**Background**

University labs and student teams need a robot for the kid-size class of a humanoid football league, and for teaching between seasons. It is an autonomous two-legged robot with arms and a head. It walks on carpet, finds and kicks a ball, falls often and plays on. A small firm will build it to order, about ten a year, for one customer at a time.

**Goals**

- Walk at 0.2 m/s on short carpet.
- Lower its hips by 100 mm with both feet flat, and stand on one leg.
- Get up unaided from its front or its back.
- See with a camera and compute on board. Look 80 degrees to each side and 60 degrees down.
- Run for 0.28 h (17 minutes) on one battery pack.
- Let a helper change the pack without tools.
- Cut every drive with one switch, within reach of the hand that carries the robot.

**Constraints**

- League class: 300 to 600 mm tall when standing. Each foot must fit a rectangle of 140 by 85 mm.
- Mass with battery: 5 kg at most. It carries no payload.
- Customers already own the packs and chargers: three-cell lithium-polymer, 11.1 V, 2 Ah, 105 by 35 by 25 mm, 180 g, with an XT60 plug, a balance lead and a thermistor.
- Indoors and dry, at 10 to 35 °C. Falls from standing on to carpet are normal duty.
- Selling price: 12,000 euros at most. Dedicated tooling may cost 500 euros in a year, which pays for drilling jigs but no moulds.
- The maker is a small sheet-metal and turning shop. It has no milling machine, and its press brake folds sheet up to 4 mm thick.

# The design

**What the loads ask**

I allow 4.3 kg, or 42 N. The governing cases are a deep crouch, standing on one leg, and pushing up off the floor. Walking is mild: at 0.2 m/s and 2.5 steps a second, each step is 80 mm. With 257 mm from hip to ankle, the hip swings 18 degrees in 0.4 s, or 45 degrees a second. Torque therefore chooses the drives.

**1. Two sizes of bought servo**

Bus servos bring motor, gears, driver and position sensor in one case. The legs take fourteen of 6.6 N m stall and 273 degrees a second. Arms and neck take eight of 4.0 N m. I count a third of stall as torque that can be held: 2.2 and 1.3 N m. The small servo fails in the legs, where a crouch needs 1.8 N m held. The large one in arms and neck would add 8 × 41 = 330 g, and cost.

**2. A knee with two axes**

An ordinary leg has one knee servo between two bones of 128 mm. A 118 mm crouch on one leg then loads it with 42 × 0.128 × sin 57° = 4.5 N m. I make thigh and shank each a parallelogram with 90 mm cranks, joined by knee plates that bolt to the horns of two servos. Folded 70 degrees, the hips drop 2 × 90 × (1 − cos 70°) = 118 mm, and each knee servo needs 42 × 0.09 × sin 70° = 3.6 N m on one leg, or 1.8 on two. The price is one more servo a leg and many bearings.

- The knee axes lie 33 mm apart, which leaves 1 mm between two servo heads 32 mm wide.
- The rear pivots stand 47 mm back and 9 mm off the level of the front ones. At full fold the cranks' centrelines are then 47 cos 70° + 9 sin 70° = 24.5 mm apart, and more than 5 mm remains between the rear and front links. With level pivots the spacing would be 16 mm, and less than 1 mm would remain.

**3. Cranks that run true**

Every passive pivot of a crank is a 4 × 10 × 3 mm flanged ball bearing, pressed into a 2 mm link and running on a stainless hub. The hub's pilot sits in a reamed hole. M2 screws in 2.2 mm holes would let a front link's bearing wander 0.4 mm, so the two front links are reamed as a stack and set by two 3 mm dowels. The rear links share a turned pin inside a tubular spacer.

**4. Hips and ankles from one bracket**

Pitch and roll axes cross, with both servos bolted by their tails to a folded 4 mm bracket. The same bracket serves hip and ankle. A pitch stall becomes a couple of 6.6 / 0.094 = 70 N between the roll horn and the front idler wheel. At the roll servo's plug slot, 36.5 mm from the horn face, 2.6 N m bends two strips 4.5 mm wide and 4 mm thick: about 107 MPa, against a yield near 190 for 5052-H32. Printed nylon would break here, and a milled block would have to be bought in.

Hip yaw hangs on one horn. On one leg its shaft would bend under 42 × 0.0455 = 1.9 N m, so a 40 mm acetal ring fills the 3 mm gap between pelvis and yoke, less 0.05 mm. Sheet and servo vary by more than that, so each ring is parted off to its own hip's gap.

**5. Feet inside the league's rectangle**

The legs stand 91 mm apart and the feet are 74 mm wide, which leaves 17 mm between them. The roll servos sit behind the ankle and hip axes and draw the mass centre back, by an estimated 11 mm. The 122 mm foot therefore reaches 50 mm forward and 72 mm back.

**6. A torso packed around the battery**

The yaw servos point their tails inward. The pack lies across the robot behind them, low between side walls 134 mm apart. Upright, it would take the height that the boards need. Host computer and gyros lie on a shelf above the yaw servos. The power and controller boards stand behind the shelf's back wall, open to the rear once the back cover is off. The pack leaves through a hatch with one thumb screw, after a hook-and-loop strap is opened.

**7. Getting up, and looking down**

The hips turn 50 degrees back and 90 forward, and the shoulders 130 each way. With half the weight on two arms, each tip bears 10.5 N at 236 mm: 2.5 N m, between what the servo holds and its stall. Rubber pads grip at the forearms' tips.

The head pans 90 degrees each way and tilts 20 up and 70 down. The deck is sunk 6 mm below the side plates' top, under the helmet's sweep.

**8. Power and leads**

- Gear losses aside, a stalled leg servo draws 6.6 × 4.76 / 11.1 = 2.8 A, and all 22 draw 56 A. The pack has a 30 A fuse and each leg a 15 A fuse.
- One toggle beside the handle turns off the servo rail. The drives stay off until the host starts them.
- One trunk runs down each leg and arm, with splices tied to the limbs and a tap to each servo on the way. The six servos of torso and neck have leads of their own. No servo plug carries another servo's current, and flexing stops at the ties.

**Making ten a year**

- Folded pieces: 5052-H32, 1 to 4 mm, laser-cut, bent, then drilled in a jig and anodised. The inside radius equals the thickness, except on the pelvis, where it is 4 mm.
- Flat links, plates and feet: 6061-T6, 2 or 3 mm, laser-cut; bearing, pilot and dowel holes are reamed.
- Turned: aluminium spacers and idler wheels, stainless hubs and pins, acetal thrust rings.
- Helmet: two printed PA12 halves, painted. A mould would exceed the tooling budget.
- Soles and pads: cut rubber sheet, glued.
- Power and controller boards: FR4, to my own layout.
- Bought: servos, bearings, dowels, camera, computer, sensors, fasteners.

**Assembly and service**

1. Fit yaw servos, battery tray and pack to the pelvis, then the left wall, board tray, deck and right wall.
2. Build each thigh on the bench, dowel its front links, and hang it with the hip block in the hip yoke, which is already on the yaw horn.
3. Add knee plates, shank, ankle block and foot.
4. Fit arms, neck, camera and helmet.
5. Plug the leads into the boards, then close covers and hatch and fit the handle.

To change a knee servo, take its horn screws out of the knee plates and swing the crank clear. Then take out the case screws, pull the plug and slide the servo out toward the knee. The dowels stay in, so the links keep their setting.

**Check against the brief**

- Height: met, 563 mm of 600 at the highest nod.
- Feet: met, 122 × 74 mm in 140 × 85.
- Mass: met, 4.3 kg of 5: servos 2.05, pack 0.18 and, by estimate, 2.1 for the rest.
- Crouch: travel met, 118 mm against 100. Each knee servo needs 1.8 N m against 2.2 held; that rests on my third of stall and is to be tested.
- One leg: to be tested. Hip roll needs 1.9 N m of 2.2. Beyond about 35 degrees of knee fold, one leg holds only briefly.
- Walking speed, finding and kicking a ball, getting up and falls: to be tested. Shoulder pitch and head yaw each hang on a single horn and are the weak spots in a fall. A PTFE washer backs the neck, but nothing backs the shoulder: its shaft's load must be worked out before release, and a thrust ring added in the 1.5 mm gap if it is too high.
- View: met, 90 degrees each side against 80, and 70 down against 60.
- Camera and computing on board: met.
- Running time: to be tested, with no reserve on paper. 2 Ah over 0.28 h allows 7.1 A on average, but drains the pack. Leaving a fifth in it allows 5.7 A, and I reckon on 7: the gait must draw less, or buyers be asked about a shorter run.
- Pack and tool-free change: met. The 105 mm pack passes a 112 mm opening; thumb screw, strap and plugs open by hand.
- Stop switch: met, its lever about 20 mm in front of the grip, but there are no brakes, so the robot sinks when stopped.
- Price and tooling: not costed. Parts, work and jigs must be summed against 12,000 and 500 euros before release. Folded sheet, one bracket for hips and ankles, small arm servos and a printed helmet serve them.
- Dry indoor use: met with an open frame, which has no seals. Servo heating at 35 °C is to be tested.

design.py (build123d, millimetres) builds the pieces and their assembly, and ends with product, the parts list, where each made piece names the folder of its shop programs. Its other words: bodies: what moves as one, the first standing still; joins: how the copies of a body hold; joints: a tree, each at 0 in the pose drawn; loops: pins that close a linkage; cables: drawn only; order: each copy with the way it comes from, and how far; show: about six seconds of the product at work; yearly: how many are made in a year; spec: the ratings, loads, sizes and flows of such a product; drives: what moves each axis; tools: tool points with their payload; balances: it walks, flies, swims or balances; tolerances: datums, sizes and fits that matter, by piece. Part 1 of 3:

FILE: design.py
"""Junior: a kid-size soccer humanoid with 22 bus servos and double-parallelogram legs."""

from math import acos, atan, atan2, cos, degrees, hypot, radians, sin, tan

from build123d import *


# ---------------------------------------------------------------- sheet and holes
SKIN, LIGHT, SHEET, STOUT, PLATE = 1, 1.5, 2, 2.5, 3
M2, M2_5, M3 = 2, 2.5, 3
M2_CLEAR, M2_MEDIUM, M2_5_CLEAR, M3_CLEAR, M3_MEDIUM = 2.2, 2.4, 2.7, 3.2, 3.4
M2_SINK = 4.5  # ISO 10642 head
EDGE_BREAK, LEAD_IN = 0.3, 0.8
FORK_PLAY = 0.3  # every fork is that much wider than what slides into it, chamfer first; the idler floats out to its cheek
CLINCH_HOLE, STANDOFF_LENGTH = 4.2, 8  # self-clinching nuts and standoffs M2.5
CLINCH_NUT_D, CLINCH_NUT_HEIGHT, CLINCH_SHANK = 6.3, 1.5, 0.9

# ---------------------------------------------------------------- servos: output along z, tail toward -y
SERVO_WIDTH = 32
BIG_TAIL, BIG_HEIGHT, BIG_HOOD = 30, 40, 5  # Kondo KRS-6003HV class
BIG_BAND = (-1, 11.5)
BIG_FACE_HOLES = [(x, y) for x in (-13.5, 13.5) for y in (-5, -26.5)]
BIG_TAIL_HOLES = [(x, z) for x in (-8, 8) for z in (-15.5, 15.5)]
BIG_HORN_D, BIG_HORN_THICK, BIG_HORN_FACE, BIG_RING = 22, 4.5, 26, 17
HOOD_WIDTH, HOOD_HEIGHT, HOOD_Z = 18, 7, -6.5
SMALL_NOSE, SMALL_TAIL, SMALL_HEIGHT = 10.5, 32.5, 33  # Kondo KRS-4014HV class
SMALL_BAND = (-5, 5)
SMALL_NOSE_HOLES = [(x, -10) for x in (-13, 13)]
SMALL_TAIL_HOLES = [(x, -29) for x in (-13, 13)]
SMALL_HOLES = SMALL_NOSE_HOLES + SMALL_TAIL_HOLES
SMALL_HORN_D, SMALL_HORN_THICK, SMALL_HORN_FACE, SMALL_RING = 20, 3, 20, 15
SMALL_SOCKET_Y = -21
CASE_THREAD, BAND_WALL, SHAFT_D, SHAFT_DEPTH, SHAFT_COLLAR = 5.5, 1, 8, 6, (12, 2)
PLUG_WIDTH, PLUG_THICK, PLUG_IN, PLUG_OUT, PLUG_PITCH, PLUG_GRIP = 7, 4, 4, 3, 8.5, 0.04
HORN_GAP, BIG_WINDOW, SMALL_WINDOW = 0.5, 9, 7
BIG_CASE_FORK, BIG_HORN_FORK = BIG_HEIGHT + FORK_PLAY, 2 * BIG_HORN_FACE + FORK_PLAY
SMALL_CASE_FORK, SMALL_HORN_FORK = SMALL_HEIGHT + FORK_PLAY, 2 * SMALL_HORN_FACE + FORK_PLAY

# ---------------------------------------------------------------- leads
TRUNK_D, BRANCH_D, TAP_D, SIGNAL_D = 4.5, 3.5, 2.5, 2  # silicone wire, rail and return of AWG 18, 20 and 22; signals AWG 28
PACK_WIRE_D, LINK_D, USB_D = 3.5, 3, 3.5  # the pack's single wires are AWG 14
SPLICE_D, SPLICE_LENGTH = 7, 10
TIE_WIDTH, TIE_THICK, TIE_HOLE, TIE_HOLE_PITCH = 2.5, 1, 3.2, 7
GROMMET_HOLE, GROMMET_BORE, GROMMET_LIP = 10, 5, 1
STOP_TIE_DROP = PLATE + GROMMET_LIP + TIE_WIDTH / 2 + 1  # a tie under each grommet of the deck takes the pull on its lead

# ---------------------------------------------------------------- legs
LEG_X, ANKLE_Z = 45.5, 38
PIVOT_DROP, CRANK, KNEE_GAP = 22, 90, 33
REAR_BACK, REAR_SHIFT = 47, 9
HALF_LEG = PIVOT_DROP + CRANK
KNEE_Z = ANKLE_Z + HALF_LEG + KNEE_GAP / 2
HIP_Z = ANKLE_Z + 2 * HALF_LEG + KNEE_GAP
FRONT_PIVOT, REAR_PIVOT = (0, PIVOT_DROP), (REAR_BACK, PIVOT_DROP + REAR_SHIFT)
KNEE_HORNS = [(0, way * KNEE_GAP / 2) for way in (1, -1)]
KNEE_PIVOTS = [(REAR_BACK, way * (KNEE_GAP / 2 - REAR_SHIFT)) for way in (1, -1)]
HORN_BOSS, PIVOT_BOSS, PITCH_RING_TURN = 13, 7.5, 22.5
KNEE_WAIST, KNEE_WAIST_SPAN, KNEE_BLEND, KNEE_SLOT_AT, KNEE_SLOT = 23, (21, 35), 7, 26, (24, 7)
LINK_INSIDE, PLATE_INSIDE = BIG_CASE_FORK / 2 + SKIN, BIG_HORN_FORK / 2
LINK_OUTSIDE = LINK_INSIDE + SHEET
LINK_FRONT, LINK_BACK, LINK_START, LINK_WAIST = 18, 16.5, 2, 5
FRONT_PLATE_END, TIE_SLOT_AT, TIE_SLOT, TIE_INWARD = 48, 39, (10, 4), 3
REAR_LINK_WIDTH, LINK_SPACER_AT, LINK_SPARE_AT, LINK_SPACER_D = 14, 71, 22, 6
LINK_PAIR_PIN = 2 * LINK_OUTSIDE - EDGE_BREAK  # the pins that set two links to each other end just under their outer faces
DOWEL_D, LINK_DOWELS = 3, [(3.5, 37.5), (-13, 43)]  # ISO 2338 m6, ordered to length; they cross behind the front plate, beyond the servo's tail
DOWEL_SEAT, PAIR_POSITION = DOWEL_D - 0.01, 0.05  # a light drive fit; the zone within which it lies true to the bearing seat
SPACER_BORE, SPACER_BREAK, SPACER_PIN_PLAY, SPACER_PIN_THREAD, SPACER_PIN_DRILLED = 4.4, 0.2, 0.02, 10, 12
BEARING_BORE, BEARING_D, BEARING_WIDTH, BEARING_RACE = 4, 10, 3, 6  # MF104
BEARING_FLANGE_D, BEARING_FLANGE = 11.2, 0.6
BEARING_SEAT, WHEEL_SEAT, HUB_STUB = BEARING_D - 0.01, BEARING_D + 0.02, BEARING_BORE - 0.02  # pressed into a link; slides in a wheel and on a stub
HUB_D, HUB_FLANGE, HUB_SHOULDER, HUB_SHOULDER_D, HUB_SQUARE = 14, 2, 0.4, 5.4, 7
HUB_PILOT_HOLE, HUB_PILOT_PLAY, HUB_PILOT_LENGTH = 4.4, 0.04, 1.9
BEARING_AT = HUB_FLANGE + HUB_SHOULDER
HUB_LENGTH = BEARING_AT + BEARING_WIDTH - 0.1  # the stub ends short, so that the washer clamps the inner ring
WASHER_THICK, NUT_FLATS, NUT_THICK = 0.3, 4, 1.6
STRAP_REACH, STRAP_SPAN = 19, (-3, 9)  # set back, the strap clears the cross bracket with the leg 50 degrees back
ROLL_SERVO_BACK, CROSS_FRONT, CROSS_WIDTH, CROSS_TAIL_WIDTH, CROSS_TOP = 42, 22, 39, 28, 8
CROSS_SHEET = 4
CROSS_TAPER, CROSS_WINDOW, WHEEL_THICK = (24, 31), (-11, 11, 7, 15), 4
WALL_SPLICE_IN, WALL_SPLICE_UP = CROSS_WINDOW[1] + SPLICE_D / 2, (CROSS_WINDOW[2] + CROSS_WINDOW[3]) / 2  # beside the window
YOKE_FRONT = CROSS_FRONT + BEARING_AT + BEARING_FLANGE + FORK_PLAY + WHEEL_THICK
YOKE_BACK = ROLL_SERVO_BACK + BIG_HORN_FACE
YOKE_MIDDLE = (YOKE_BACK - YOKE_FRONT) / 2
YOKE_WIDTH, HIP_YOKE_REACH, YOKE_SPARE_AT = 25, 35, 22
HIP_WEB_WIDTH, HIP_WEB_FLARE = 40, (-25, -14)  # the roll torque twists this web, and it backs the thrust ring
SOLE_THICK, TOE, HEEL, FOOT_WIDTH, FOOT_CLIP = 1, 50, 72, 74, 12
ANKLE_YOKE_REACH = ANKLE_Z - SOLE_THICK - PLATE
FOOT_SCREWS = [(x, y) for x in (-7, 7) for y in (-16, 20, 56)]
THRUST_D, THRUST_BORE, THRUST_PLAY = 40, 22.3, 0.05  # the yaw shaft's end float takes up this play when the leg stands
THRUST_RELIEF = (34, 0.4)  # only the rim bears, outside the servo's screws

# ---------------------------------------------------------------- torso: heights from the underside of the pelvis
TORSO_Z = HIP_Z + HIP_YOKE_REACH + BIG_HORN_FACE - BIG_HEIGHT / 2 - PLATE
TORSO_HALF, CREASE, LEAN = 69, 83, 9  # the shoulder pitch axes stand square to the leaning walls
INNER_HALF = TORSO_HALF - SHEET
PELVIS_FRONT, PELVIS_BACK, PELVIS_RADIUS, PELVIS_TAB_HEIGHT = -30, 44, 4, 16
LOWER_WINDOW, UPPER_WINDOW = (-17, 28, 20, 43), (-31, -20, 10, 26)
PELVIS_TABS, PELVIS_TONGUE = [(-30, -12), (12, 36)], 18  # the tongue between the tabs backs the thrust ring
LEG_GROMMET, LEG_PLUG_SLOT = (9, -1), 5.5  # between the sweeps of the hip yokes; the slot from hole to hole passes a leg's plug
PELVIS_SCREWS = [(-16, 11), (17, 11), (31, 11)]
CHEST_FOOT, CHEST_LEAN, CHEST_LIP, CHEST_LIP_FOLD = (-33.8, 6), -8, 6, 12
CHEST_FACETS = [(72, 4), (11, 8), (11, 13), (11, 20), (11, 22), (46, 0)]  # length, then the fold that follows
CHEST_FLANGE, CHEST_SCREW, CHEST_FOOT_SCREW = 15, (-31, 55), (-24.5, 11.5)
CHEST_TAB_DEPTH, CHEST_TAB_SCREWS_AT, CHEST_TAB_SCREW_DROP = 11, (30, 45), 6.5
NECKLINE, NECKLINE_HALF = 38, 49  # fuller at the sides than an arc, so that the lens passes when it looks down and aside
COVER_GAP = 2.2
BACK_TOP, BACK_LEAN, BACK_LENGTH, BACK_FLANGE_FRONT, BACK_LIP, BACK_LIP_FOLD = (63.5, 82), 7, 68, 33, 11, 50
BACK_SCREWS, BACK_RISE = [(43, 76), (46, 21)], 30
HATCH_OPENING, HATCH_LAP, HATCH_TOP, HATCH_FOOT, HATCH_SCREW = (112, -13), 3, -1.5, -60, (0, -6.5)  # on the back cover, from its crease
HATCH_HOOK, HATCH_HOOK_SLOT, HATCH_STRAP_GAP = 10, (-1.9, 1.1), 24
WALL_TOP, WALL_BROW, WALL_SLOPE = 133, 42, 29
DECK_TOP, DECK_FRONT, DECK_SLOPE, DECK_TONGUE, DECK_TAB, DECK_TAB_PLAY = 127, 0, 20, 36, 8, 0.15  # sunk between the walls, under the helmet's sweep
DECK_BACK = WALL_BROW + WALL_TOP - DECK_TOP
DECK_FLANGE, DECK_FLANGE_DEPTH, DECK_SCREWS = (12, 36), 15, [(17, 37), (24, 33), (31, 37)]
GUIDE_SCREW, GUIDE_WIDTH, GUIDE_BORE, GUIDE_RISE = (30, 46.5), 7, 5, 8
ARM_GROMMET, NECK_GROMMET, CAMERA_GROMMET = (40, 24), (0, 33), (48, 10)
STOP_SWITCH, LOGIC_SWITCH, SWITCH_BUSH, SWITCH_FLAT, SWITCH_NUT, SWITCH_DEPTH = (-46, 12), (-24, 12), 6, 5.6, 3.2, 14  # beside the hand that takes the handle
VENT_COUNT, VENT_PITCH, VENT_SLOT, VENT_RISE = 11, 10, (12, 4), 15
SHOULDER_RISE = 18
HANDLE_BACK, HANDLE_GRIP, HANDLE_SCREWS = 89, (42, 63), [(42, 32), (33, 11)]
HANDLE_CHEEK = [(38, 51, 2), (38, 40, 4), (27.5, 30, 4), (27.5, 3, 5), (37, 4, 8)]
HANDLE_WINDOW = [(49, 46.5, 2), (44, 25, 2), (72, 42, 2), (71, 52, 2)]
TRAY_Z, TRAY_FRONT, TRAY_BACK, TRAY_TOP, TRAY_HALF = 48, -28, 24, 110, 62
TRAY_FLANGE, TRAY_FLANGE_HEIGHT, TRAY_SCREWS = (-24, 14), 20, [(-19, 60), (8, 60)]
TRAY_WINDOW, TRAY_WALL_WINDOW, TRAY_WALL_RIM = (-28, 28, -18, 4), 34, 14
LEG_LEAD = (7, 15, TRAY_Z - TRUNK_D / 2)  # where a leg's trunk is tied under the tray
BOARD_THICK, BOARD_CORNER, BOARD_Z = 1.6, 2, 81
POWER_X, POWER_SIZE, POWER_HOLES = -29, (66, 56), (54, 48)
CONTROLLER_X, CONTROLLER_SIZE, CONTROLLER_HOLES = 33, (56, 56), (48, 48)
HOST_SIZE, HOST_Y, HOST_HOLES = (80, 39), -7, (73, 32)  # Gumstix Overo on its carrier
SENSOR_X, SENSOR_Y, SENSOR_SIZE, SENSOR_HOLE_PITCH = 51, -7, (18, 24), 18
POWER_PLUGS = {"pack": (16, -24), "left leg": (6, -7.5), "right leg": (23.5, -7.5), "left hip yaw": (14.5, 1), "right hip yaw": (26, 1), "logic switch": (-5.5, 0.6), "stop switch": (4.5, 1),
               "host": (-27.5, 14), "left shoulder pitch": (-16.5, 13.5), "right shoulder pitch": (-3, 13.5), "head pitch": (11.5, 13.5), "head yaw": (23, 13.5),
               "left arm": (-16.5, 22.5), "right arm": (-3, 22.5), "controller": (13.5, 24)}
CONTROLLER_PLUGS = {"power": (-17, 13.5), "host": (12, 22.5), "heading": (24.5, 4.5), "inertial": (11, -23), "pack": (-9, -23)}
HOST_PLUGS, SENSOR_PLUG_X, HEADER_HEIGHT = {"serial": (-22, 14), "supply": (0, 14), "USB": (22, 14)}, 6, 5
ADAPTER_SIZE, ADAPTER_PLUG_Y = (14, 12), 3
BATTERY_SIZE, BATTERY_Y, BATTERY_WALL, BATTERY_SCREW_X = (105, 25, 35), 32, 20, 40
PACK_PLUG, PACK_PLUG_Z, PACK_POLES, PIGTAIL_HOLE = (24, 8, 16), 29, 7.2, 3  # XT60
LINER_THICK, PLUG_PAD = 1, 2
BATTERY_FRONT = BATTERY_SIZE[1] / 2 + LINER_THICK + SHEET
WEBBING_WIDTH, WEBBING_THICK = 16, 1

# ---------------------------------------------------------------- arms
SHOULDER_REACH, SHOULDER_BASE, UPPER_ARM, FOREARM = 21.5, (-16.5, 13), 80, 156
ARM_BRACKET_REACH, ARM_BRACKET_DEPTH, ARM_SPACER_D, ARM_SPACER_SQUARE = 36, 11, 6, 25
ARM_SPACER_LENGTH, ARM_SPLICE_OUT = UPPER_ARM - 2 * ARM_BRACKET_REACH, 9
FOREARM_REACH, FOREARM_TOP, FOREARM_NECK, FOREARM_FLANGE, FOREARM_TIP_RADIUS = 21.5, 9, 36, 12, 8
FOREARM_WINDOWS, FOREARM_WINDOW_WIDTH = [(10, 80), (94, 146)], 26
PAD_LENGTH, PAD_THICK = 35, 0.5
SHOULDER_SWING, ELBOW_BEND = 5, 15

# ---------------------------------------------------------------- head: origin on the pitch axis, face toward -y
NECK_Y, NECK_REACH, NECK_OVERHANG, NECK_SERVO_TILT = -12, 46, 8, 15
HEAD_Z = TORSO_Z + DECK_TOP - PLATE + SMALL_HORN_FACE - SMALL_HEIGHT / 2 + NECK_REACH
NECK_CHEEK = [(-9, -NECK_REACH), (20, -NECK_REACH), (20, -39.5), (15, -35, 2), (25, -27, 3), (17.5, -1.5, 2), (-14, -10, 2), (-9, -31.5)]
NECK_TIE, NECK_TIE_SLANT, NECK_WASHER = (8.5, -35.5), 45, (28, 20.5, 0.4)
HEAD_NOD = 35
CAMERA_REACH, CAMERA_WEB, CAMERA_Z, LENS_D, LENS_FRONT = 32, (1, 27), 8, 16, 51
CAMERA_SCREWS = [(x, 5) for x in (-15.5, 15.5)]
HELMET_CENTRE, HELMET_RADIUS, HELMET_LENGTH, HELMET_WALL = (3, 5), 45, 52, 2
HELMET_RIM, HELMET_RIM_SLOPE, HELMET_SEAM = -25.5, 4, 0.1
FACE_FRONT, FACE_OPENING = 22, [(-5, -40), (22, -40), (24, -22, 10), (31, -7, 14), (28, 7, 8), (10, 16.5, 12), (-5, 16.5)]
RIDGE_HEIGHT, RIDGE_WIDTHS = 0.8, (7, 27)
EAR_D, EAR_RIM, EAR_CROWN = 46, 45.5, 49
EAR_SCREW, BROW_SCREW, NAPE_SCREW, BOSS_D = (10, -10), (11.5, 23.5), (6, -10), 8
NAPE_SEAT, NAPE_LINK = 41, (20, 8)
BOSS_GRIP = 9  # under brow and nape screws, whose spot faces lie deep enough to carry the whole head
NAPE_LEAD, NAPE_LEAD_SPLAY, NAPE_LEAD_DROOP, NAPE_SLIT = (26, 32, -22), 15, 20, 3  # the camera's lead snaps through the slit into a hole above the rim

LOW = (Align.CENTER, Align.CENTER, Align.MIN)
HIGH = (Align.CENTER, Align.CENTER, Align.MAX)


# ================================================================ sketching and folding
def outline(*corners):
    """A polygon; a third number on a corner rounds it."""
    with BuildSketch() as sketch:
        points = [corner[:2] for corner in corners]
        turning = sum(a[0] * b[1] - a[1] * b[0] for a, b in zip(points, points[1:] + points[:1]))
        Polygon(*(points if turning > 0 else points[::-1]), align=None)
        for x, y, radius in (corner for corner in corners if len(corner) == 3):
            fillet(sketch.vertices().sort_by_distance((x, y, 0))[0], radius)
    return sketch.sketch


def belt(*wheels):
    """The outline of a belt laid anticlockwise round circles (x, y, r); a negative r presses in from outside."""
    normals = []
    for (x0, y0, r0), (x1, y1, r1) in zip(wheels, wheels[1:] + wheels[:1]):
        normals.append(degrees(atan2(y1 - y0, x1 - x0) - acos((r0 - r1) / hypot(x1 - x0, y1 - y0))))
    rim = lambda wheel, angle: (wheel[0] + wheel[2] * cos(radians(angle)), wheel[1] + wheel[2] * sin(radians(angle)))
    with BuildSketch() as sketch:
        with BuildLine():
            for k, wheel in enumerate(wheels):
                come, leave = normals[k - 1], normals[k]
                sweep = (leave - come) % 360 - 360 * (wheel[2] < 0)
                if wheel[2]:
                    ThreePointArc(rim(wheel, come), rim(wheel, come + sweep / 2), rim(wheel, leave))
                Line(rim(wheel, leave), rim(wheels[(k + 1) % len(wheels)], leave))
        make_face()
    return sketch.sketch


def oblong(x0, x1, y0, y1, radius=0):
    corners = [(x0, y0), (x1, y0), (x1, y1), (x0, y1)]
    return outline(*[(*corner, radius) if radius else corner for corner in corners])


def fork(cheek, inside, reach, sheet):
    """A U of sheet: two cheeks of that outline, inside apart along z, and the web's outer face at y = -reach."""
    far = 200
    with BuildPart() as part:
        extrude(Plane.YZ * oblong(-reach, far, -inside / 2 - sheet, inside / 2 + sheet, 2 * sheet), amount=far, both=True)
        extrude(Plane.YZ * oblong(sheet - reach, 2 * far, -inside / 2, inside / 2, sheet), amount=far, both=True, mode=Mode.SUBTRACT)
        extrude(cheek, amount=inside, both=True, mode=Mode.INTERSECT)
    return part.part


def setback(sheet, angle, radius=None):
    """From the sharp outer corner of a fold back to where its radius starts."""
    return (sheet + (radius or sheet)) * tan(radians(angle) / 2)


def panel(skin, shape, sheet):
    """Adds a flat of sheet behind the plane of its outer face."""
    extrude(skin * shape, amount=sheet, dir=-skin.z_dir)


def fold(skin, start, end, sheet, angle, radius=None):
    """Adds a fold along a flat's edge (the flat lies left of start to end); gives the next flat's plane, y leading on."""
    a, b, radius = skin.from_local_coords(start), skin.from_local_coords(end), radius or sheet
    edge = Plane((a + b) / 2, x_dir=a - b, z_dir=skin.z_dir)
    hinge = Axis(edge.origin - skin.z_dir * (radius + sheet), b - a)
    half = (b - a).length / 2
    revolve(Plane(edge.origin, x_dir=edge.x_dir, z_dir=edge.y_dir) * oblong(-half, half, 0, sheet), hinge, angle)
    return Plane(edge.location * Pos(0, 0, -radius - sheet) * Rot(-angle, 0, 0) * Pos(0, 0, radius + sheet))


def ring(diameter, count=8, turn=0):
    return [(diameter / 2 * cos(a), diameter / 2 * sin(a)) for a in (radians(turn + k * 360 / count) for k in range(count))]


def grid(width, height):
    return [(x * width / 2, y * height / 2) for x in (-1, 1) for y in (-1, 1)]


def holes(diameter, points, on=Plane.XY, depth=None):
    """Holes square to a plane: right through, or to a depth behind it."""
    with Locations(on), Locations(*points):
        Hole(diameter / 2) if depth is None else Cylinder(diameter / 2, depth, align=HIGH, mode=Mode.SUBTRACT)


def sunk_holes(points, on, depth):
    with Locations(on), Locations(*points):
        CounterSinkHole(M2_CLEAR / 2, M2_SINK / 2, depth, counter_sink_angle=90)


def horn_holes(diameter, at=(0, 0), turn=0):
    """Eight screws round a window that leaves the horn's centre screw free."""
    holes(M2_CLEAR, ring(diameter, 8, turn), Pos(*at))
    holes(BIG_WINDOW if diameter == BIG_RING else SMALL_WINDOW, [at])


def hub_holes(on):
    holes(M2_CLEAR, grid(HUB_SQUARE, HUB_SQUARE), on)
    holes(HUB_PILOT_HOLE, [(0, 0)], on)


def bearing_seats(link, points, *faces):
    """Seats through a link, with a lead-in on each face (0 or -1, along z) from which a bearing may go in."""
    holes(BEARING_SEAT, points)
    rims = link.edges(Select.LAST).filter_by(GeomType.CIRCLE).group_by(Axis.Z)
    chamfer([rim for face in faces for rim in rims[face]], EDGE_BREAK)


def tie_holes(on, depth=None):
    holes(TIE_HOLE, [(way * TIE_HOLE_PITCH / 2, 0) for way in (1, -1)], on, depth)


def frame(origin, z, y):
    return Plane(origin, x_dir=Vector(y).cross(Vector(z)), z_dir=z).location


FLIP = Rot(0, 180, 0)


# ================================================================ servos
def big_servo_plan(inset=0):
    half = SERVO_WIDTH / 2 - inset
    corner = (SERVO_WIDTH / 2 - 2, 2 - BIG_TAIL)
    return belt((0, 0, half), (-corner[0], corner[1], 2 - inset), (*corner, 2 - inset))


def small_servo_plan(inset=0):
    half, nose, tail = SERVO_WIDTH / 2 - inset, SMALL_NOSE - inset, inset - SMALL_TAIL
    return outline((-half, tail, 2 - inset), (half, tail, 2 - inset), (half, nose, 6 - inset), (-half, nose, 6 - inset))


def servo_band(plan, band):
    with BuildPart() as part:
        extrude(Pos(0, 0, band[0]) * (plan() - plan(BAND_WALL)), amount=band[1] - band[0])
    return part.part


def servo_case(plan, height, band, face_holes):
    with BuildPart() as part:
        extrude(plan(), amount=height / 2, both=True)
        chamfer(part.faces().filter_by(Axis.Z).edges(), 0.5)
        add(servo_band(plan, band), mode=Mode.SUBTRACT)
        for side, end_float in ((Pos(0, 0, height / 2), 0), (FLIP * Pos(0, 0, height / 2), 2 * FORK_PLAY)):
            holes(SHAFT_D + 0.1, [(0, 0)], side, SHAFT_DEPTH)
            holes(SHAFT_COLLAR[0] + 0.1, [(0, 0)], side * Pos(0, 0, SHAFT_COLLAR[1] + end_float - SHAFT_DEPTH), SHAFT_COLLAR[1] + end_float)
            holes(M2, face_holes, side, CASE_THREAD)
    return part.part


def servo_horn(diameter, thick, face, height, circle):
    with BuildPart() as part:
        with Locations((0, 0, face)):
            Cylinder(diameter / 2, thick, align=HIGH)
            chamfer(part.edges().filter_by(GeomType.CIRCLE), EDGE_BREAK)
        with Locations((0, 0, height / 2 - SHAFT_DEPTH + 0.03)):
            Cylinder(SHAFT_D / 2, face - height / 2 + SHAFT_DEPTH - 1, align=LOW)
            Cylinder(SHAFT_COLLAR[0] / 2, SHAFT_COLLAR[1] - 0.06, align=LOW)
        holes(M2, ring(circle))
        holes(6, [(0, 0)], Pos(0, 0, face), 0.6)
        extrude(Pos(0, 0, face) * outline(*ring(2.9, 6)), amount=-2, mode=Mode.SUBTRACT)  # the centre screw's socket
    return part.part


def plug_plan(grip=0):
    """A three-pin bus plug; the clipped corner keys it."""
    x, y = (PLUG_WIDTH + grip) / 2, (PLUG_THICK + grip) / 2
    return outline((-x, -y), (x, -y), (x, y - 1), (x - 1, y), (-x, y))


BIG_TAIL_FACE = frame((0, -BIG_TAIL, 0), (0, -1, 0), (0, 0, 1))
BIG_SOCKETS = [BIG_TAIL_FACE * Pos(x * PLUG_PITCH / 2, HOOD_Z, BIG_HOOD) for x in (-1, 1)]
SMALL_SOCKETS = [FLIP * Pos(x * PLUG_PITCH / 2, SMALL_SOCKET_Y, SMALL_HEIGHT / 2) for x in (-1, 1)]


def make_leg_servo_case():
    with BuildPart() as part:
        add(servo_case(big_servo_plan, BIG_HEIGHT, BIG_BAND, BIG_FACE_HOLES))
        extrude(BIG_TAIL_FACE * oblong(-HOOD_WIDTH / 2, HOOD_WIDTH / 2, HOOD_Z - HOOD_HEIGHT / 2, HOOD_Z + HOOD_HEIGHT / 2, 1), amount=BIG_HOOD)
        holes(M2, BIG_TAIL_HOLES, BIG_TAIL_FACE, CASE_THREAD)
        for socket in BIG_SOCKETS:
            extrude(socket * plug_plan(), amount=-PLUG_IN, mode=Mode.SUBTRACT)
    return part.part


def make_leg_servo_middle_case():
    return servo_band(big_servo_plan, BIG_BAND)


def make_leg_servo_horn():
    """The output shaft with its horn; the idler on the other face has the same outside."""
    return servo_horn(BIG_HORN_D, BIG_HORN_THICK, BIG_HORN_FACE, BIG_HEIGHT, BIG_RING)


def make_arm_servo_case():
    with BuildPart() as part:
        add(servo_case(small_servo_plan, SMALL_HEIGHT, SMALL_BAND, SMALL_HOLES))
        for socket in SMALL_SOCKETS:
            extrude(socket * plug_plan(), amount=-PLUG_IN, mode=Mode.SUBTRACT)
    return part.part


def make_arm_servo_middle_case():
    return servo_band(small_servo_plan, SMALL_BAND)


def make_arm_servo_horn():
    return servo_horn(SMALL_HORN_D, SMALL_HORN_THICK, SMALL_HORN_FACE, SMALL_HEIGHT, SMALL_RING)


def make_servo_plug():
    with BuildPart() as part:
        extrude(Pos(0, 0, -PLUG_IN) * plug_plan(PLUG_GRIP), amount=PLUG_IN + PLUG_OUT)
    return part.part


# ================================================================ legs: x backward, y toward the knee, z across
def make_front_link():
    """The driven crank. Origin on the knee axis, y toward its pivot."""
    with BuildPart() as part:
        with BuildSketch():
            add(belt((2 - LINK_FRONT, LINK_START + 2, 2), (LINK_BACK - 2, LINK_START + 2, 2), (LINK_BACK - 5, BIG_TAIL - 1, 5), (LINK_WAIST + 12, 50, -12),
                     (LINK_WAIST + 12, 72, -12), (0, CRANK, PIVOT_BOSS), (12 - LINK_FRONT, 66, 12)))
            Circle(BIG_HORN_D / 2 + HORN_GAP, mode=Mode.SUBTRACT)
        extrude(amount=SHEET / 2, both=True)
        holes(M2_CLEAR, [(x, -y) for x, y in BIG_FACE_HOLES])
        holes(DOWEL_SEAT, LINK_DOWELS)
        bearing_seats(part, [(0, CRANK)], 0, -1)
    return part.part


def make_rear_link():
    with BuildPart() as part:
        extrude(belt((0, 0, REAR_LINK_WIDTH / 2), (0, CRANK, REAR_LINK_WIDTH / 2)), amount=SHEET / 2, both=True)
        bearing_seats(part, [(0, 0), (0, CRANK)], -1)
        holes(SPACER_BORE, [(0, LINK_SPACER_AT)])
        holes(M3_CLEAR, [(0, LINK_SPARE_AT)])
    return part.part


def make_front_plate():
    """Cradles a knee servo and closes the front of thigh or shank. Origin on the knee axis, x along the link."""
    with BuildPart() as part:
        cheek = outline((LINK_START, -LINK_FRONT), (FRONT_PLATE_END, -LINK_FRONT), (FRONT_PLATE_END, 0, 4), (BIG_TAIL + 1, LINK_BACK, 5), (LINK_START, LINK_BACK, 2))
        add(fork(cheek, BIG_CASE_FORK, LINK_FRONT, SKIN))
        holes(BIG_HORN_D + 2 * HORN_GAP, [(0, 0)])
        holes(M2_CLEAR, [(-y, x) for x, y in BIG_FACE_HOLES])
        holes(M3_MEDIUM, [(y, x) for x, y in LINK_DOWELS])
        with BuildSketch(Plane.XZ.offset(LINK_FRONT)):  # slot for the tie that holds the splice
            with Locations((TIE_SLOT_AT, 0)):
                SlotOverall(*TIE_SLOT, rotation=90)
        extrude(amount=-SKIN, mode=Mode.SUBTRACT)
    return part.part


def make_knee_plate():
    (_, horn_y), (pivot_x, pivot_y) = KNEE_HORNS[0], KNEE_PIVOTS[0]
    upper = [(pivot_x, pivot_y, PIVOT_BOSS), *[(x, KNEE_WAIST / 2 + KNEE_BLEND, -KNEE_BLEND) for x in KNEE_WAIST_SPAN[::-1]], (0, horn_y, HORN_BOSS)]
    with BuildPart() as part:
        with BuildSketch():
            add(belt(*[(x, -y, r) for x, y, r in upper[::-1]], *upper))
            with Locations((KNEE_SLOT_AT, 0)):
                SlotOverall(*KNEE_SLOT, mode=Mode.SUBTRACT)
        extrude(amount=SHEET / 2, both=True)
        for horn in KNEE_HORNS:
            horn_holes(BIG_RING, horn)
        for pivot in KNEE_PIVOTS:
            hub_holes(Pos(*pivot))
    return part.part


def end_plate_outline():
    """The coupler of a parallelogram: a pitch horn and two pivots."""
    return belt((0, 0, HORN_BOSS), (24, 9, -8), (*REAR_PIVOT, PIVOT_BOSS), (*FRONT_PIVOT, PIVOT_BOSS + 1))


def end_plate_holes():
    horn_holes(BIG_RING, turn=PITCH_RING_TURN)
    for pivot in (FRONT_PIVOT, REAR_PIVOT):
        hub_holes(Pos(*pivot))


def make_ankle_plate():
    """The one on the horn carries the whole pitch torque."""
    with BuildPart() as part:
        extrude(end_plate_outline(), amount=PLATE / 2, both=True)
        end_plate_holes()
    return part.part


def make_hip_fork():
    """Both hip couplers in one piece, joined by a strap over the pitch servo."""
    with BuildPart() as part:
        add(fork(end_plate_outline() + oblong(*STRAP_SPAN, -STRAP_REACH, 0), BIG_HORN_FORK, STRAP_REACH, SHEET))
        end_plate_holes()
    return part.part


CROSS_FLOOR = Plane((0, BIG_TAIL + CROSS_SHEET, 0), x_dir=(1, 0, 0), z_dir=(0, 1, 0))
CROSS_WALL = Plane((-CROSS_FRONT, 0, 0), x_dir=(0, 0, 1), z_dir=(-1, 0, 0))
CROSS_WALL_INSIDE = CROSS_WALL.location * Pos(0, 0, -CROSS_SHEET) * FLIP
ROLL_SERVO_SCREWS = [(ROLL_SERVO_BACK + z, x) for x, z in BIG_TAIL_HOLES]


def make_cross_bracket():
    """Holds the pitch servo and, behind it, the roll servo by their tails; its wall carries the roll idler."""
    front, back, wide, narrow = 2 * CROSS_SHEET - CROSS_FRONT, ROLL_SERVO_BACK + BIG_HEIGHT / 2, CROSS_WIDTH / 2, CROSS_TAIL_WIDTH / 2
    hood, roll_hood = HOOD_WIDTH / 2 + 0.5, ROLL_SERVO_BACK + HOOD_Z
    with BuildPart() as part:
        side = [(back, narrow, 3), (CROSS_TAPER[1], narrow, 4), (CROSS_TAPER[0], wide, 4), (front, wide)]
        floor = outline(*[(x, -y, *r) for x, y, *r in side[::-1]], *side)
        floor -= [oblong(-hood, hood, z - 4, z + 4, 1) for z in (HOOD_Z, -HOOD_Z)]  # for the pitch servo's plugs, either way round, with a rib between
        floor -= oblong(roll_hood - 4, roll_hood + 4, -hood, hood, 1)  # for the roll servo's
        panel(CROSS_FLOOR, floor, CROSS_SHEET)
        wall = fold(CROSS_FLOOR, (front, wide), (front, -wide), CROSS_SHEET, 90)
        top = BIG_TAIL - CROSS_SHEET + CROSS_TOP
        with BuildSketch(mode=Mode.PRIVATE) as face:
            add(outline((-wide, 0), (wide, 0), (wide, top, 8), (-wide, top, 8)) - oblong(*CROSS_WINDOW, 2))
            with Locations((wide, WALL_SPLICE_UP), (-wide, WALL_SPLICE_UP)):  # the splice's tie lies in one of these notches
                RectangleRounded(2 * (wide - WALL_SPLICE_IN) - SPLICE_D, TIE_WIDTH + 1.5, 0.5, mode=Mode.SUBTRACT)
        panel(wall, face.sketch, CROSS_SHEET)
        holes(M2_MEDIUM, BIG_TAIL_HOLES, CROSS_FLOOR, CROSS_SHEET)
        holes(M2_CLEAR, ROLL_SERVO_SCREWS, CROSS_FLOOR, CROSS_SHEET)
        holes(HUB_PILOT_HOLE, [(0, 0)], CROSS_WALL, CROSS_SHEET)
        sunk_holes(grid(HUB_SQUARE, HUB_SQUARE), CROSS_WALL_INSIDE, CROSS_SHEET)
    return part.part


def roll_yoke(reach):
    """Spans a roll axis. Origin on the axis midway between the cheeks, z backward."""
    with BuildPart() as part:
        add(fork(belt((0, 0, YOKE_WIDTH / 2), (-YOKE_WIDTH / 2, -reach, 0), (YOKE_WIDTH / 2, -reach, 0)), YOKE_FRONT + YOKE_BACK, reach, PLATE))
    return part.part


def web_inside(reach, sheet, x=0, z=0):
    """The inner face of a fork's web; its own y runs toward the fork's -z."""
    return frame((x, sheet - reach, z), (0, 1, 0), (0, 0, -1))


HIP_YOKE_WEB = web_inside(HIP_YOKE_REACH, PLATE, z=-YOKE_MIDDLE)


def make_hip_yoke():
    half, wide, straight, (start, full) = YOKE_WIDTH / 2, HIP_WEB_WIDTH / 2, 2 * PLATE + 1 - HIP_YOKE_REACH, HIP_WEB_FLARE
    with BuildPart() as part:
        cheek = belt((-wide, -HIP_YOKE_REACH, 0), (wide, -HIP_YOKE_REACH, 0), (wide, straight, 0), (0, 0, half), (-wide, straight, 0))
        add(fork(cheek, YOKE_FRONT + YOKE_BACK, HIP_YOKE_REACH, PLATE))
        side = [(half, -start), (wide, -full), (wide, -YOKE_BACK - PLATE)]
        extrude(HIP_YOKE_WEB * outline(*side, *[(-x, y) for x, y in side[::-1]]), amount=2 * HIP_YOKE_REACH, both=True, mode=Mode.INTERSECT)
        add(roll_yoke(HIP_YOKE_REACH))
        horn_holes(BIG_RING)
        holes(M3_CLEAR, [(0, -YOKE_SPARE_AT)], Plane.XY, YOKE_BACK)
        sunk_holes(ring(BIG_RING), HIP_YOKE_WEB, PLATE)
        holes(SMALL_WINDOW, [(0, 0)], HIP_YOKE_WEB, PLATE)
    return part.part


def make_ankle_yoke():
    with BuildPart() as part:
        add(roll_yoke(ANKLE_YOKE_REACH))
        horn_holes(BIG_RING)
        holes(M2_5_CLEAR, [(x, -y) for x, y in FOOT_SCREWS], web_inside(ANKLE_YOKE_REACH, PLATE, z=-YOKE_MIDDLE), PLATE)
    return part.part


def foot_outline():
    x, clip = FOOT_WIDTH / 2, FOOT_CLIP
    side = [(x - clip, -TOE, 2), (x, clip - TOE, 2), (x, HEEL - clip, 2), (x - clip, HEEL, 2)]
    return outline(*side, *[(-x, y, r) for x, y, r in side[::-1]])


def make_foot():
    with BuildPart() as part:
        extrude(foot_outline(), amount=PLATE)
        holes(M2_5, FOOT_SCREWS)
    return part.part


def make_sole():
    with BuildPart() as part:
        extrude(foot_outline(), amount=SOLE_THICK)
    return part.part


def make_pivot_hub():
    """Its flange lies on the plate at z = 0, with the pilot in a reamed hole; the stub carries a bearing."""
    stub, pilot, flange = HUB_STUB / 2, (HUB_PILOT_HOLE - HUB_PILOT_PLAY) / 2, HUB_D / 2
    with BuildPart() as part:
        section = outline((0, -HUB_PILOT_LENGTH), (pilot - EDGE_BREAK, -HUB_PILOT_LENGTH), (pilot, EDGE_BREAK - HUB_PILOT_LENGTH), (pilot, 0), (flange - 0.2, 0), (flange, 0.2),
                          (flange, HUB_FLANGE - 0.2), (flange - 0.2, HUB_FLANGE), (HUB_SHOULDER_D / 2, HUB_FLANGE), (HUB_SHOULDER_D / 2, BEARING_AT),
                          (stub, BEARING_AT), (stub, HUB_LENGTH - EDGE_BREAK), (stub - EDGE_BREAK, HUB_LENGTH), (0, HUB_LENGTH))
        revolve(Plane.XZ * section, Axis.Z)
        holes(M2_CLEAR, [(0, 0)])
        holes(M2, grid(HUB_SQUARE, HUB_SQUARE))
    return part.part


def make_idler_wheel():
    """The front end of a roll axis. It floats along its bearing, which goes in at z = 0; the outer chamfer leads the yoke on."""
    with BuildPart() as part:
        Cylinder(BIG_HORN_D / 2, WHEEL_THICK, align=LOW)
        chamfer(part.faces().sort_by(Axis.Z)[-1].edges(), LEAD_IN)
        holes(WHEEL_SEAT, [(0, 0)])
        chamfer(part.faces().sort_by(Axis.Z)[0].edges(), EDGE_BREAK)
        holes(M2, ring(BIG_RING))
    return part.part


def make_link_spacer():
    with BuildPart() as part:
        Cylinder(LINK_SPACER_D / 2, 2 * LINK_INSIDE)
        chamfer(part.edges().filter_by(GeomType.CIRCLE), SPACER_BREAK)
        holes(SPACER_BORE, [(0, 0)])
    return part.part


def make_spacer_pin():
    """Pilots both rear links on their spacer. It ends short, so that the screws in its ends clamp the links to the spacer."""
    with BuildPart() as part:
        Cylinder((SPACER_BORE - SPACER_PIN_PLAY) / 2, LINK_PAIR_PIN)
        chamfer(part.edges().filter_by(GeomType.CIRCLE), EDGE_BREAK)
        for end in (Pos(0, 0, LINK_PAIR_PIN / 2), FLIP * Pos(0, 0, LINK_PAIR_PIN / 2)):
            holes(M3, [(0, 0)], end, SPACER_PIN_THREAD)
            holes(2.5, [(0, 0)], end, SPACER_PIN_DRILLED)
    return part.part


THRUST_THICK = BIG_HORN_FACE - BIG_HEIGHT / 2 - PLATE - THRUST_PLAY


def make_thrust_ring():
    """Made to measure: each ring is parted off at its own hip's gap from pelvis to horn face, less the play, and stays with that hip."""
    with BuildPart() as part:
        Cylinder(THRUST_D / 2, THRUST_THICK, align=LOW)
        chamfer(part.edges().filter_by(GeomType.CIRCLE), EDGE_BREAK)
        holes(THRUST_BORE, [(0, 0)])
        chamfer(part.faces().sort_by(Axis.Z)[-1].inner_wires()[0].edges(), EDGE_BREAK + THRUST_RELIEF[1])
        holes(THRUST_RELIEF[0], [(0, 0)], Pos(0, 0, THRUST_THICK), THRUST_RELIEF[1])
    return part.part


def make_bearing_inner_ring():
    with BuildPart() as part:
        Cylinder(BEARING_RACE / 2, BEARING_WIDTH, align=LOW)
        holes(BEARING_BORE, [(0, 0)])
    return part.part


def make_bearing_outer_ring():
    with BuildPart() as part:
        Cylinder(BEARING_D / 2, BEARING_WIDTH, align=LOW)
        Cylinder(BEARING_FLANGE_D / 2, BEARING_FLANGE, align=LOW)
        holes(BEARING_RACE + 0.1, [(0, 0)])
    return part.part


# ================================================================ torso
LOWER_WALL = Plane((TORSO_HALF, 0, 0), x_dir=(0, 1, 0), z_dir=(1, 0, 0))
UPPER_WALL = Plane((TORSO_HALF, 0, CREASE), x_dir=(0, 1, 0), z_dir=(cos(radians(LEAN)), 0, sin(radians(LEAN))))
SHOULDER_SERVO = UPPER_WALL.location * Pos(0, SHOULDER_RISE, -SHEET - SMALL_HEIGHT / 2) * Rot(0, 0, -90)
DECK_PLANE = Plane.XY.offset(DECK_TOP)
DECK_RAMP = Plane((0, DECK_BACK, DECK_TOP), x_dir=(1, 0, 0), z_dir=(0, 1, 1))
SWITCHES, DECK_GROMMETS = [STOP_SWITCH, LOGIC_SWITCH], [ARM_GROMMET, (-ARM_GROMMET[0], ARM_GROMMET[1]), NECK_GROMMET]
TRAY_FLOOR = Plane((0, 0, TRAY_Z), x_dir=(-1, 0, 0), z_dir=(0, 0, -1))
TRAY_WALL = Plane((0, TRAY_BACK, BOARD_Z), x_dir=(-1, 0, 0), z_dir=(0, 1, 0))
SENSOR_HOLES = [(0, y * SENSOR_HOLE_PITCH / 2) for y in (-1, 1)]


def wall_x(z, out=0):
    """How far the leaning wall's outer face, or a face that much outside it, lies from the middle at height z."""
    return TORSO_HALF - (z - CREASE) * tan(radians(LEAN)) + out / cos(radians(LEAN))


def on_wall(y, z):
    return y, (z - CREASE) / cos(radians(LEAN))


def facet_point(facet, along, inward=0):
    """(y, z) of a place along one of the chest's facets, that far behind its outer face."""
    (y, z), lean = CHEST_FOOT, CHEST_LEAN
    for length, angle in CHEST_FACETS[:facet]:
        y, z, lean = y + length * sin(radians(lean)), z + length * cos(radians(lean)), lean + angle
    s, c = sin(radians(lean)), cos(radians(lean))
    return y + along * s + inward * c, z + along * c - inward * s


TOP_FACET = len(CHEST_FACETS) - 1
TOP_FACET_LENGTH = CHEST_FACETS[TOP_FACET][0]
CHEST_TAB_SCREWS = [on_wall(*facet_point(TOP_FACET, along, CHEST_TAB_SCREW_DROP)) for along in CHEST_TAB_SCREWS_AT]
CHEST_PLANE = Plane((0, *CHEST_FOOT), x_dir=(1, 0, 0), z_dir=(0, -cos(radians(CHEST_LEAN)), sin(radians(CHEST_LEAN))))
BACK_PLANE = Plane((0, *BACK_TOP), x_dir=(-1, 0, 0), z_dir=(0, cos(radians(BACK_LEAN)), -sin(radians(BACK_LEAN))))


def make_side_plate_left():
    crease = setback(SHEET, LEAN)
    front, back = facet_point(1, 3, COVER_GAP)[0], BACK_TOP[0] - COVER_GAP
    heel = BACK_PLANE.from_local_coords((0, -BACK_LENGTH, -COVER_GAP))
    brow = on_wall(WALL_BROW, WALL_TOP)
    ramp = WALL_SLOPE * cos(radians(45))
    tab_slot = oblong(DECK_FRONT - DECK_TAB_PLAY, DECK_FRONT + DECK_TAB + DECK_TAB_PLAY,
                      on_wall(0, DECK_TOP - PLATE - DECK_TAB_PLAY)[1], on_wall(0, DECK_TOP + DECK_TAB_PLAY)[1] + SHEET * tan(radians(LEAN)))
    with BuildPart() as part:
        lower = outline((facet_point(0, -CHEST_LIP)[0] + COVER_GAP, 0, 2), (PELVIS_TABS[1][1], 0, 2), (PELVIS_BACK - 2, 8, 3), (heel.Y, heel.Z, 3), (back, CREASE - crease), (front, CREASE - crease))
        panel(LOWER_WALL, lower - oblong(*LOWER_WINDOW, 4), SHEET)
        fold(LOWER_WALL, (back, CREASE - crease), (front, CREASE - crease), SHEET, LEAN)
        chest = [on_wall(*facet_point(facet, 0, COVER_GAP + 0.1)) for facet in range(3, TOP_FACET + 1)]
        peak = on_wall(*facet_point(TOP_FACET, TOP_FACET_LENGTH + 3, COVER_GAP))
        upper = outline((front, crease), (back, crease), (back, on_wall(0, WALL_TOP - ramp)[1] + 1, 5), (*brow, 5), (14, brow[1], 2), (*peak, 3), *[(*p, 10) for p in chest[::-1]])
        panel(UPPER_WALL, upper - oblong(*UPPER_WINDOW, 2) - tab_slot, SHEET)
        holes(M2_5_CLEAR, [CHEST_FOOT_SCREW, *PELVIS_SCREWS, *TRAY_SCREWS], LOWER_WALL, SHEET)
        holes(CLINCH_HOLE, [CHEST_SCREW, *BACK_SCREWS], LOWER_WALL, SHEET)
        sunk_holes(DECK_SCREWS, UPPER_WALL, SHEET)
        holes(M2_5, [GUIDE_SCREW], UPPER_WALL, SHEET)
        holes(CLINCH_HOLE, CHEST_TAB_SCREWS + HANDLE_SCREWS, UPPER_WALL, SHEET)
        holes(SMALL_HORN_D + 2 * HORN_GAP, [(0, SHOULDER_RISE)], UPPER_WALL, SHEET)
        sunk_holes(SMALL_HOLES, SHOULDER_SERVO * Pos(0, 0, SMALL_HEIGHT / 2 + SHEET), SHEET)
    return part.part


def make_side_plate_right():
    with BuildPart() as part:
        add(mirror(make_side_plate_left(), Plane.YZ, mode=Mode.PRIVATE))
    return part.part


def both_sides():
    """Completes a piece of which the left half is drawn."""
    mirror(about=Plane.YZ)


def yaw_servo_place(side):
    return frame((side * LEG_X, 0, PLATE + BIG_HEIGHT / 2), (0, 0, -1), (side, 0, 0))


def make_pelvis():
    underside = Plane((0, 0, 0), x_dir=(0, 1, 0), z_dir=(0, 0, -1))
    corner = setback(PLATE, 90, PELVIS_RADIUS)
    edge, tongue, reach = INNER_HALF - corner, PELVIS_TONGUE / 2, INNER_HALF - 0.5
    (lead_x, lead_y), strap = LEG_GROMMET, BATTERY_Y - BATTERY_FRONT
    with BuildPart() as part:
        plan = outline((PELVIS_FRONT, 0), (PELVIS_BACK, 0), (PELVIS_BACK, edge, 3), (tongue, edge), (tongue, reach, 2), (-tongue, reach, 2), (-tongue, edge), (PELVIS_FRONT, edge))
        plan -= [oblong(strap - PLATE - 0.5, strap, -WEBBING_WIDTH / 2 - 1, WEBBING_WIDTH / 2 + 1, 1), oblong(lead_y - LEG_PLUG_SLOT / 2, lead_y + LEG_PLUG_SLOT / 2, -lead_x, lead_x)]
        panel(underside, plan, PLATE)
        for y0, y1 in PELVIS_TABS:
            half, height = (y1 - y0) / 2, PELVIS_TAB_HEIGHT - corner
            tab = fold(underside, (y1, edge), (y0, edge), PLATE, 90, PELVIS_RADIUS)
            panel(tab, outline((-half, 0), (half, 0), (half, height, 2), (-half, height, 2)), PLATE)
        holes(M2_5, [CHEST_FOOT_SCREW, *PELVIS_SCREWS], LOWER_WALL.offset(-SHEET), PLATE)
        holes(GROMMET_HOLE, [(lead_y, lead_x)], underside, PLATE)
        holes(BIG_HORN_D + 2 * HORN_GAP, [(0, LEG_X)], underside, PLATE)
        sunk_holes(BIG_FACE_HOLES, yaw_servo_place(1) * Pos(0, 0, BIG_HEIGHT / 2 + PLATE), PLATE)
        holes(M2, [(BATTERY_Y, BATTERY_SCREW_X)], underside, PLATE)
        both_sides()
    return part.part

NECK_YAW_SERVO = Pos(0, NECK_Y, DECK_TOP - PLATE - SMALL_HEIGHT / 2) * Rot(0, 0, 180)


def switch_plan(play=0):
    """A toggle's bush; the flat keeps it from turning."""
    radius = (SWITCH_BUSH + play) / 2
    with BuildSketch() as sketch:
        Circle(radius)
        add(oblong(SWITCH_FLAT + play - radius, SWITCH_BUSH, -radius, radius), mode=Mode.SUBTRACT)
    return sketch.sketch


def make_deck():
    """Carries the neck, and runs down behind as the switch panel. Tabs at its front corners stand in the side plates, and take the twist of a fall."""
    corner, knuckle = setback(PLATE, 90 - LEAN), setback(PLATE, 45)
    edge, tab, foot = wall_x(DECK_TOP, -SHEET) - corner, wall_x(DECK_TOP, -0.2), wall_x(DECK_TOP - DECK_SLOPE * sin(radians(45)), -SHEET - 1)
    nose, tongue, back, ramp = NECK_Y - NECK_WASHER[0] / 2 - 1, DECK_TONGUE / 2, DECK_BACK - knuckle, DECK_SLOPE - knuckle
    with BuildPart() as part:
        side = [(tongue, nose, 8), (tongue, DECK_FRONT, 4), (tab, DECK_FRONT, 1), (tab, DECK_FRONT + DECK_TAB, 1), (edge, DECK_FRONT + DECK_TAB, 1.5), (edge, back)]
        panel(DECK_PLANE, outline(*side, *[(-x, *rest) for x, *rest in side[::-1]]), PLATE)
        half, depth = (DECK_FLANGE[1] - DECK_FLANGE[0]) / 2, DECK_FLANGE_DEPTH - corner
        for way in (1, -1):
            y0, y1 = DECK_FLANGE[::way]
            flange = fold(DECK_PLANE, (way * edge, y0), (way * edge, y1), PLATE, 90 - LEAN)
            panel(flange, outline((-half, 0), (half, 0), (half, depth, 2), (-half, depth, 2)), PLATE)
            holes(M2, [(way * y, h) for y, h in DECK_SCREWS], side_of(UPPER_WALL, way) * Pos(0, 0, -SHEET), PLATE)
        slope = fold(DECK_PLANE, (edge, back), (-edge, back), PLATE, 45)
        panel(slope, outline((-edge, 0), (edge, 0), (foot, ramp, 2), (-foot, ramp, 2)), PLATE)
        holes(SMALL_HORN_D + 2 * HORN_GAP, [(0, NECK_Y)], DECK_PLANE, PLATE)
        sunk_holes(SMALL_HOLES, NECK_YAW_SERVO * Pos(0, 0, SMALL_HEIGHT / 2 + PLATE), PLATE)
        holes(GROMMET_HOLE, DECK_GROMMETS, DECK_PLANE, PLATE)
        with BuildSketch(DECK_RAMP):
            with Locations(CAMERA_GROMMET):  # the camera's lead is laid in from the edge, with its plug on
                Circle(GROMMET_HOLE / 2)
                Rectangle(USB_D + 0.5, DECK_SLOPE, align=(Align.CENTER, Align.MIN))
            with Locations(*SWITCHES):
                add(switch_plan(0.2))
        extrude(amount=-PLATE, mode=Mode.SUBTRACT)
    return part.part


def side_of(wall, side):
    """A wall's place on the left (1) or the right (-1); on the right its own x runs forward."""
    return Rot(0, 0, 90 - 90 * side) * wall.location


SHELF_BOARDS = {"Host computer": ((0, HOST_Y), grid(*HOST_HOLES)), "Inertial board": ((-SENSOR_X, SENSOR_Y), SENSOR_HOLES), "Heading gyro board": ((SENSOR_X, SENSOR_Y), SENSOR_HOLES)}
WALL_BOARDS = {"Power board": ((POWER_X, 0), grid(*POWER_HOLES)), "Controller board": ((CONTROLLER_X, 0), grid(*CONTROLLER_HOLES))}


def make_board_tray():
    corner = setback(SHEET, 90)
    edge, back = INNER_HALF - corner, TRAY_BACK - corner
    with BuildPart() as part:
        floor = outline((-edge, TRAY_FRONT, 3), (edge, TRAY_FRONT, 3), (edge, TRAY_FLANGE[1]), (TRAY_HALF, back), (-TRAY_HALF, back), (-edge, TRAY_FLANGE[1]))
        panel(TRAY_FLOOR, floor - oblong(*TRAY_WINDOW, 5), SHEET)
        half, height = (TRAY_FLANGE[1] - TRAY_FLANGE[0]) / 2, TRAY_FLANGE_HEIGHT - corner
        for way in (1, -1):
            y0, y1 = TRAY_FLANGE[::way]
            flange = fold(TRAY_FLOOR, (way * edge, y0), (way * edge, y1), SHEET, 90)
            panel(flange, outline((-half, 0), (half, 0), (half, height, 3), (-half, height, 3)), SHEET)
            tie_holes(Pos(way * LEG_LEAD[0], LEG_LEAD[1], TRAY_Z + SHEET), SHEET)
        holes(CLINCH_HOLE, TRAY_SCREWS, LOWER_WALL)
        wall = fold(TRAY_FLOOR, (TRAY_HALF, back), (-TRAY_HALF, back), SHEET, 90)
        top = TRAY_TOP - TRAY_Z - corner
        windows = [oblong(x - TRAY_WALL_WINDOW / 2, x + TRAY_WALL_WINDOW / 2, TRAY_WALL_RIM, top - TRAY_WALL_RIM, 5) for x in (POWER_X, CONTROLLER_X)]
        panel(wall, outline((-TRAY_HALF, 0), (TRAY_HALF, 0), (TRAY_HALF, top, 3), (-TRAY_HALF, top, 3)) - windows, SHEET)
        for boards, face in ((SHELF_BOARDS, Pos(0, 0, TRAY_Z + SHEET)), (WALL_BOARDS, TRAY_WALL.location)):
            for centre, points in boards.values():
                holes(CLINCH_HOLE, points, face * Pos(*centre), SHEET)
    return part.part


def battery_cradle(gap, height, sheet):
    """A floor under the pack, a wall before it and a stop at each end, that gap off the pack. Origin on the underside, below the pack's middle."""
    underside, back, top = Plane((0, 0, 0), x_dir=(-1, 0, 0), z_dir=(0, 0, -1)), BATTERY_SIZE[1] / 2, height - 2 * sheet
    end, front, relief = BATTERY_SIZE[0] / 2 + gap - sheet, sheet - gap - back, SHEET
    with BuildPart() as part:
        panel(underside, oblong(-end, end, front, back), sheet)
        for start, stop in (((relief - end, front), (end - relief, front)), ((end, front + relief), (end, back)), ((-end, back), (-end, front + relief))):
            half = (Vector(stop) - Vector(start)).length / 2
            panel(fold(underside, start, stop, sheet, 90), outline((-half, 0), (half, 0), (half, top, 3), (-half, top, 3)), sheet)
    return part.part


BATTERY_SCREWS = [(way * BATTERY_SCREW_X, 0) for way in (1, -1)]


def make_battery_tray():
    """With the hatch off and the strap open, the pack slides straight out."""
    with BuildPart() as part:
        add(battery_cradle(LINER_THICK, BATTERY_WALL, SHEET))
        sunk_holes(BATTERY_SCREWS, Pos(0, 0, SHEET), SHEET)
    return part.part


def make_battery_liner():
    """Foam tape between the pack and its tray."""
    with BuildPart() as part:
        add(battery_cradle(0, BATTERY_WALL - SHEET, LINER_THICK))
    return part.part


def make_chest_cover():
    top_lean = CHEST_LEAN + sum(angle for _, angle in CHEST_FACETS)
    tab_fold = degrees(acos(sin(radians(top_lean)) * sin(radians(LEAN))))
    skew = atan(tan(radians(LEAN)) * cos(radians(top_lean)))
    low_half = TORSO_HALF + SKIN - setback(SKIN, 90)
    half_at = lambda facet, along: min(low_half, wall_x(facet_point(facet, along)[1], SKIN) - setback(SKIN, tab_fold) / cos(skew))
    with BuildPart() as part:
        start, half = setback(SKIN, CHEST_LIP_FOLD), low_half
        skin = CHEST_PLANE.shift_origin(Vector(0, *facet_point(0, start)))
        lip, drop = (INNER_HALF - 0.5) / 2, CHEST_LIP - start
        for facet, (length, angle) in enumerate(CHEST_FACETS[:TOP_FACET]):
            run, next_half = length - start - setback(SKIN, angle), half_at(facet + 1, setback(SKIN, angle))
            panel(skin, outline((0, 0), (half, 0), (next_half, run), (0, run)), SKIN)
            if facet == 0:
                span, depth = run - 6, CHEST_FLANGE - setback(SKIN, 90)
                flange = fold(skin, (half, 0), (half, span), SKIN, 90)
                panel(flange, outline((-span / 2, 0), (span / 2, 0), (span / 2, depth, 3), (-span / 2, depth, 3)), SKIN)
                panel(fold(skin, (0, 0), (2 * lip, 0), SKIN, CHEST_LIP_FOLD), outline((-lip, 0), (lip, 0), (lip, drop), (-lip, drop, 2)), SKIN)
            skin = fold(skin, (next_half, run), (0, run), SKIN, angle).shift_origin(Vector(0, *facet_point(facet + 1, setback(SKIN, angle))))
            start, half = setback(SKIN, angle), next_half
        rim = lambda along: (half_at(TOP_FACET, along), along - start)
        run, tab_start = TOP_FACET_LENGTH - start, CHEST_TAB_SCREWS_AT[0] - 6
        with BuildSketch(mode=Mode.PRIVATE) as collar:
            add(outline((0, 0), (half, 0), rim(TOP_FACET_LENGTH), (0, run)))
            add(oblong(-NECKLINE_HALF, NECKLINE_HALF, run - NECKLINE, run + 2 * NECKLINE, NECKLINE), mode=Mode.SUBTRACT)
        panel(skin, collar.sketch, SKIN)
        tab = fold(skin, rim(tab_start), rim(TOP_FACET_LENGTH), SKIN, tab_fold)
        span, depth = (TOP_FACET_LENGTH - tab_start) / cos(skew), CHEST_TAB_DEPTH - setback(SKIN, tab_fold)
        panel(tab, outline((-span / 2, 0), (span / 2, 0), (span / 2, depth, 3), (-span / 2 - 4, depth, 3), (-span / 2 - 4, 2.5, 2)), SKIN)
        holes(M2_5_CLEAR, [CHEST_SCREW, CHEST_FOOT_SCREW], LOWER_WALL.offset(SKIN), SKIN)
        holes(M2_5_CLEAR, CHEST_TAB_SCREWS, UPPER_WALL.offset(SKIN), SKIN)
        both_sides()
    return part.part
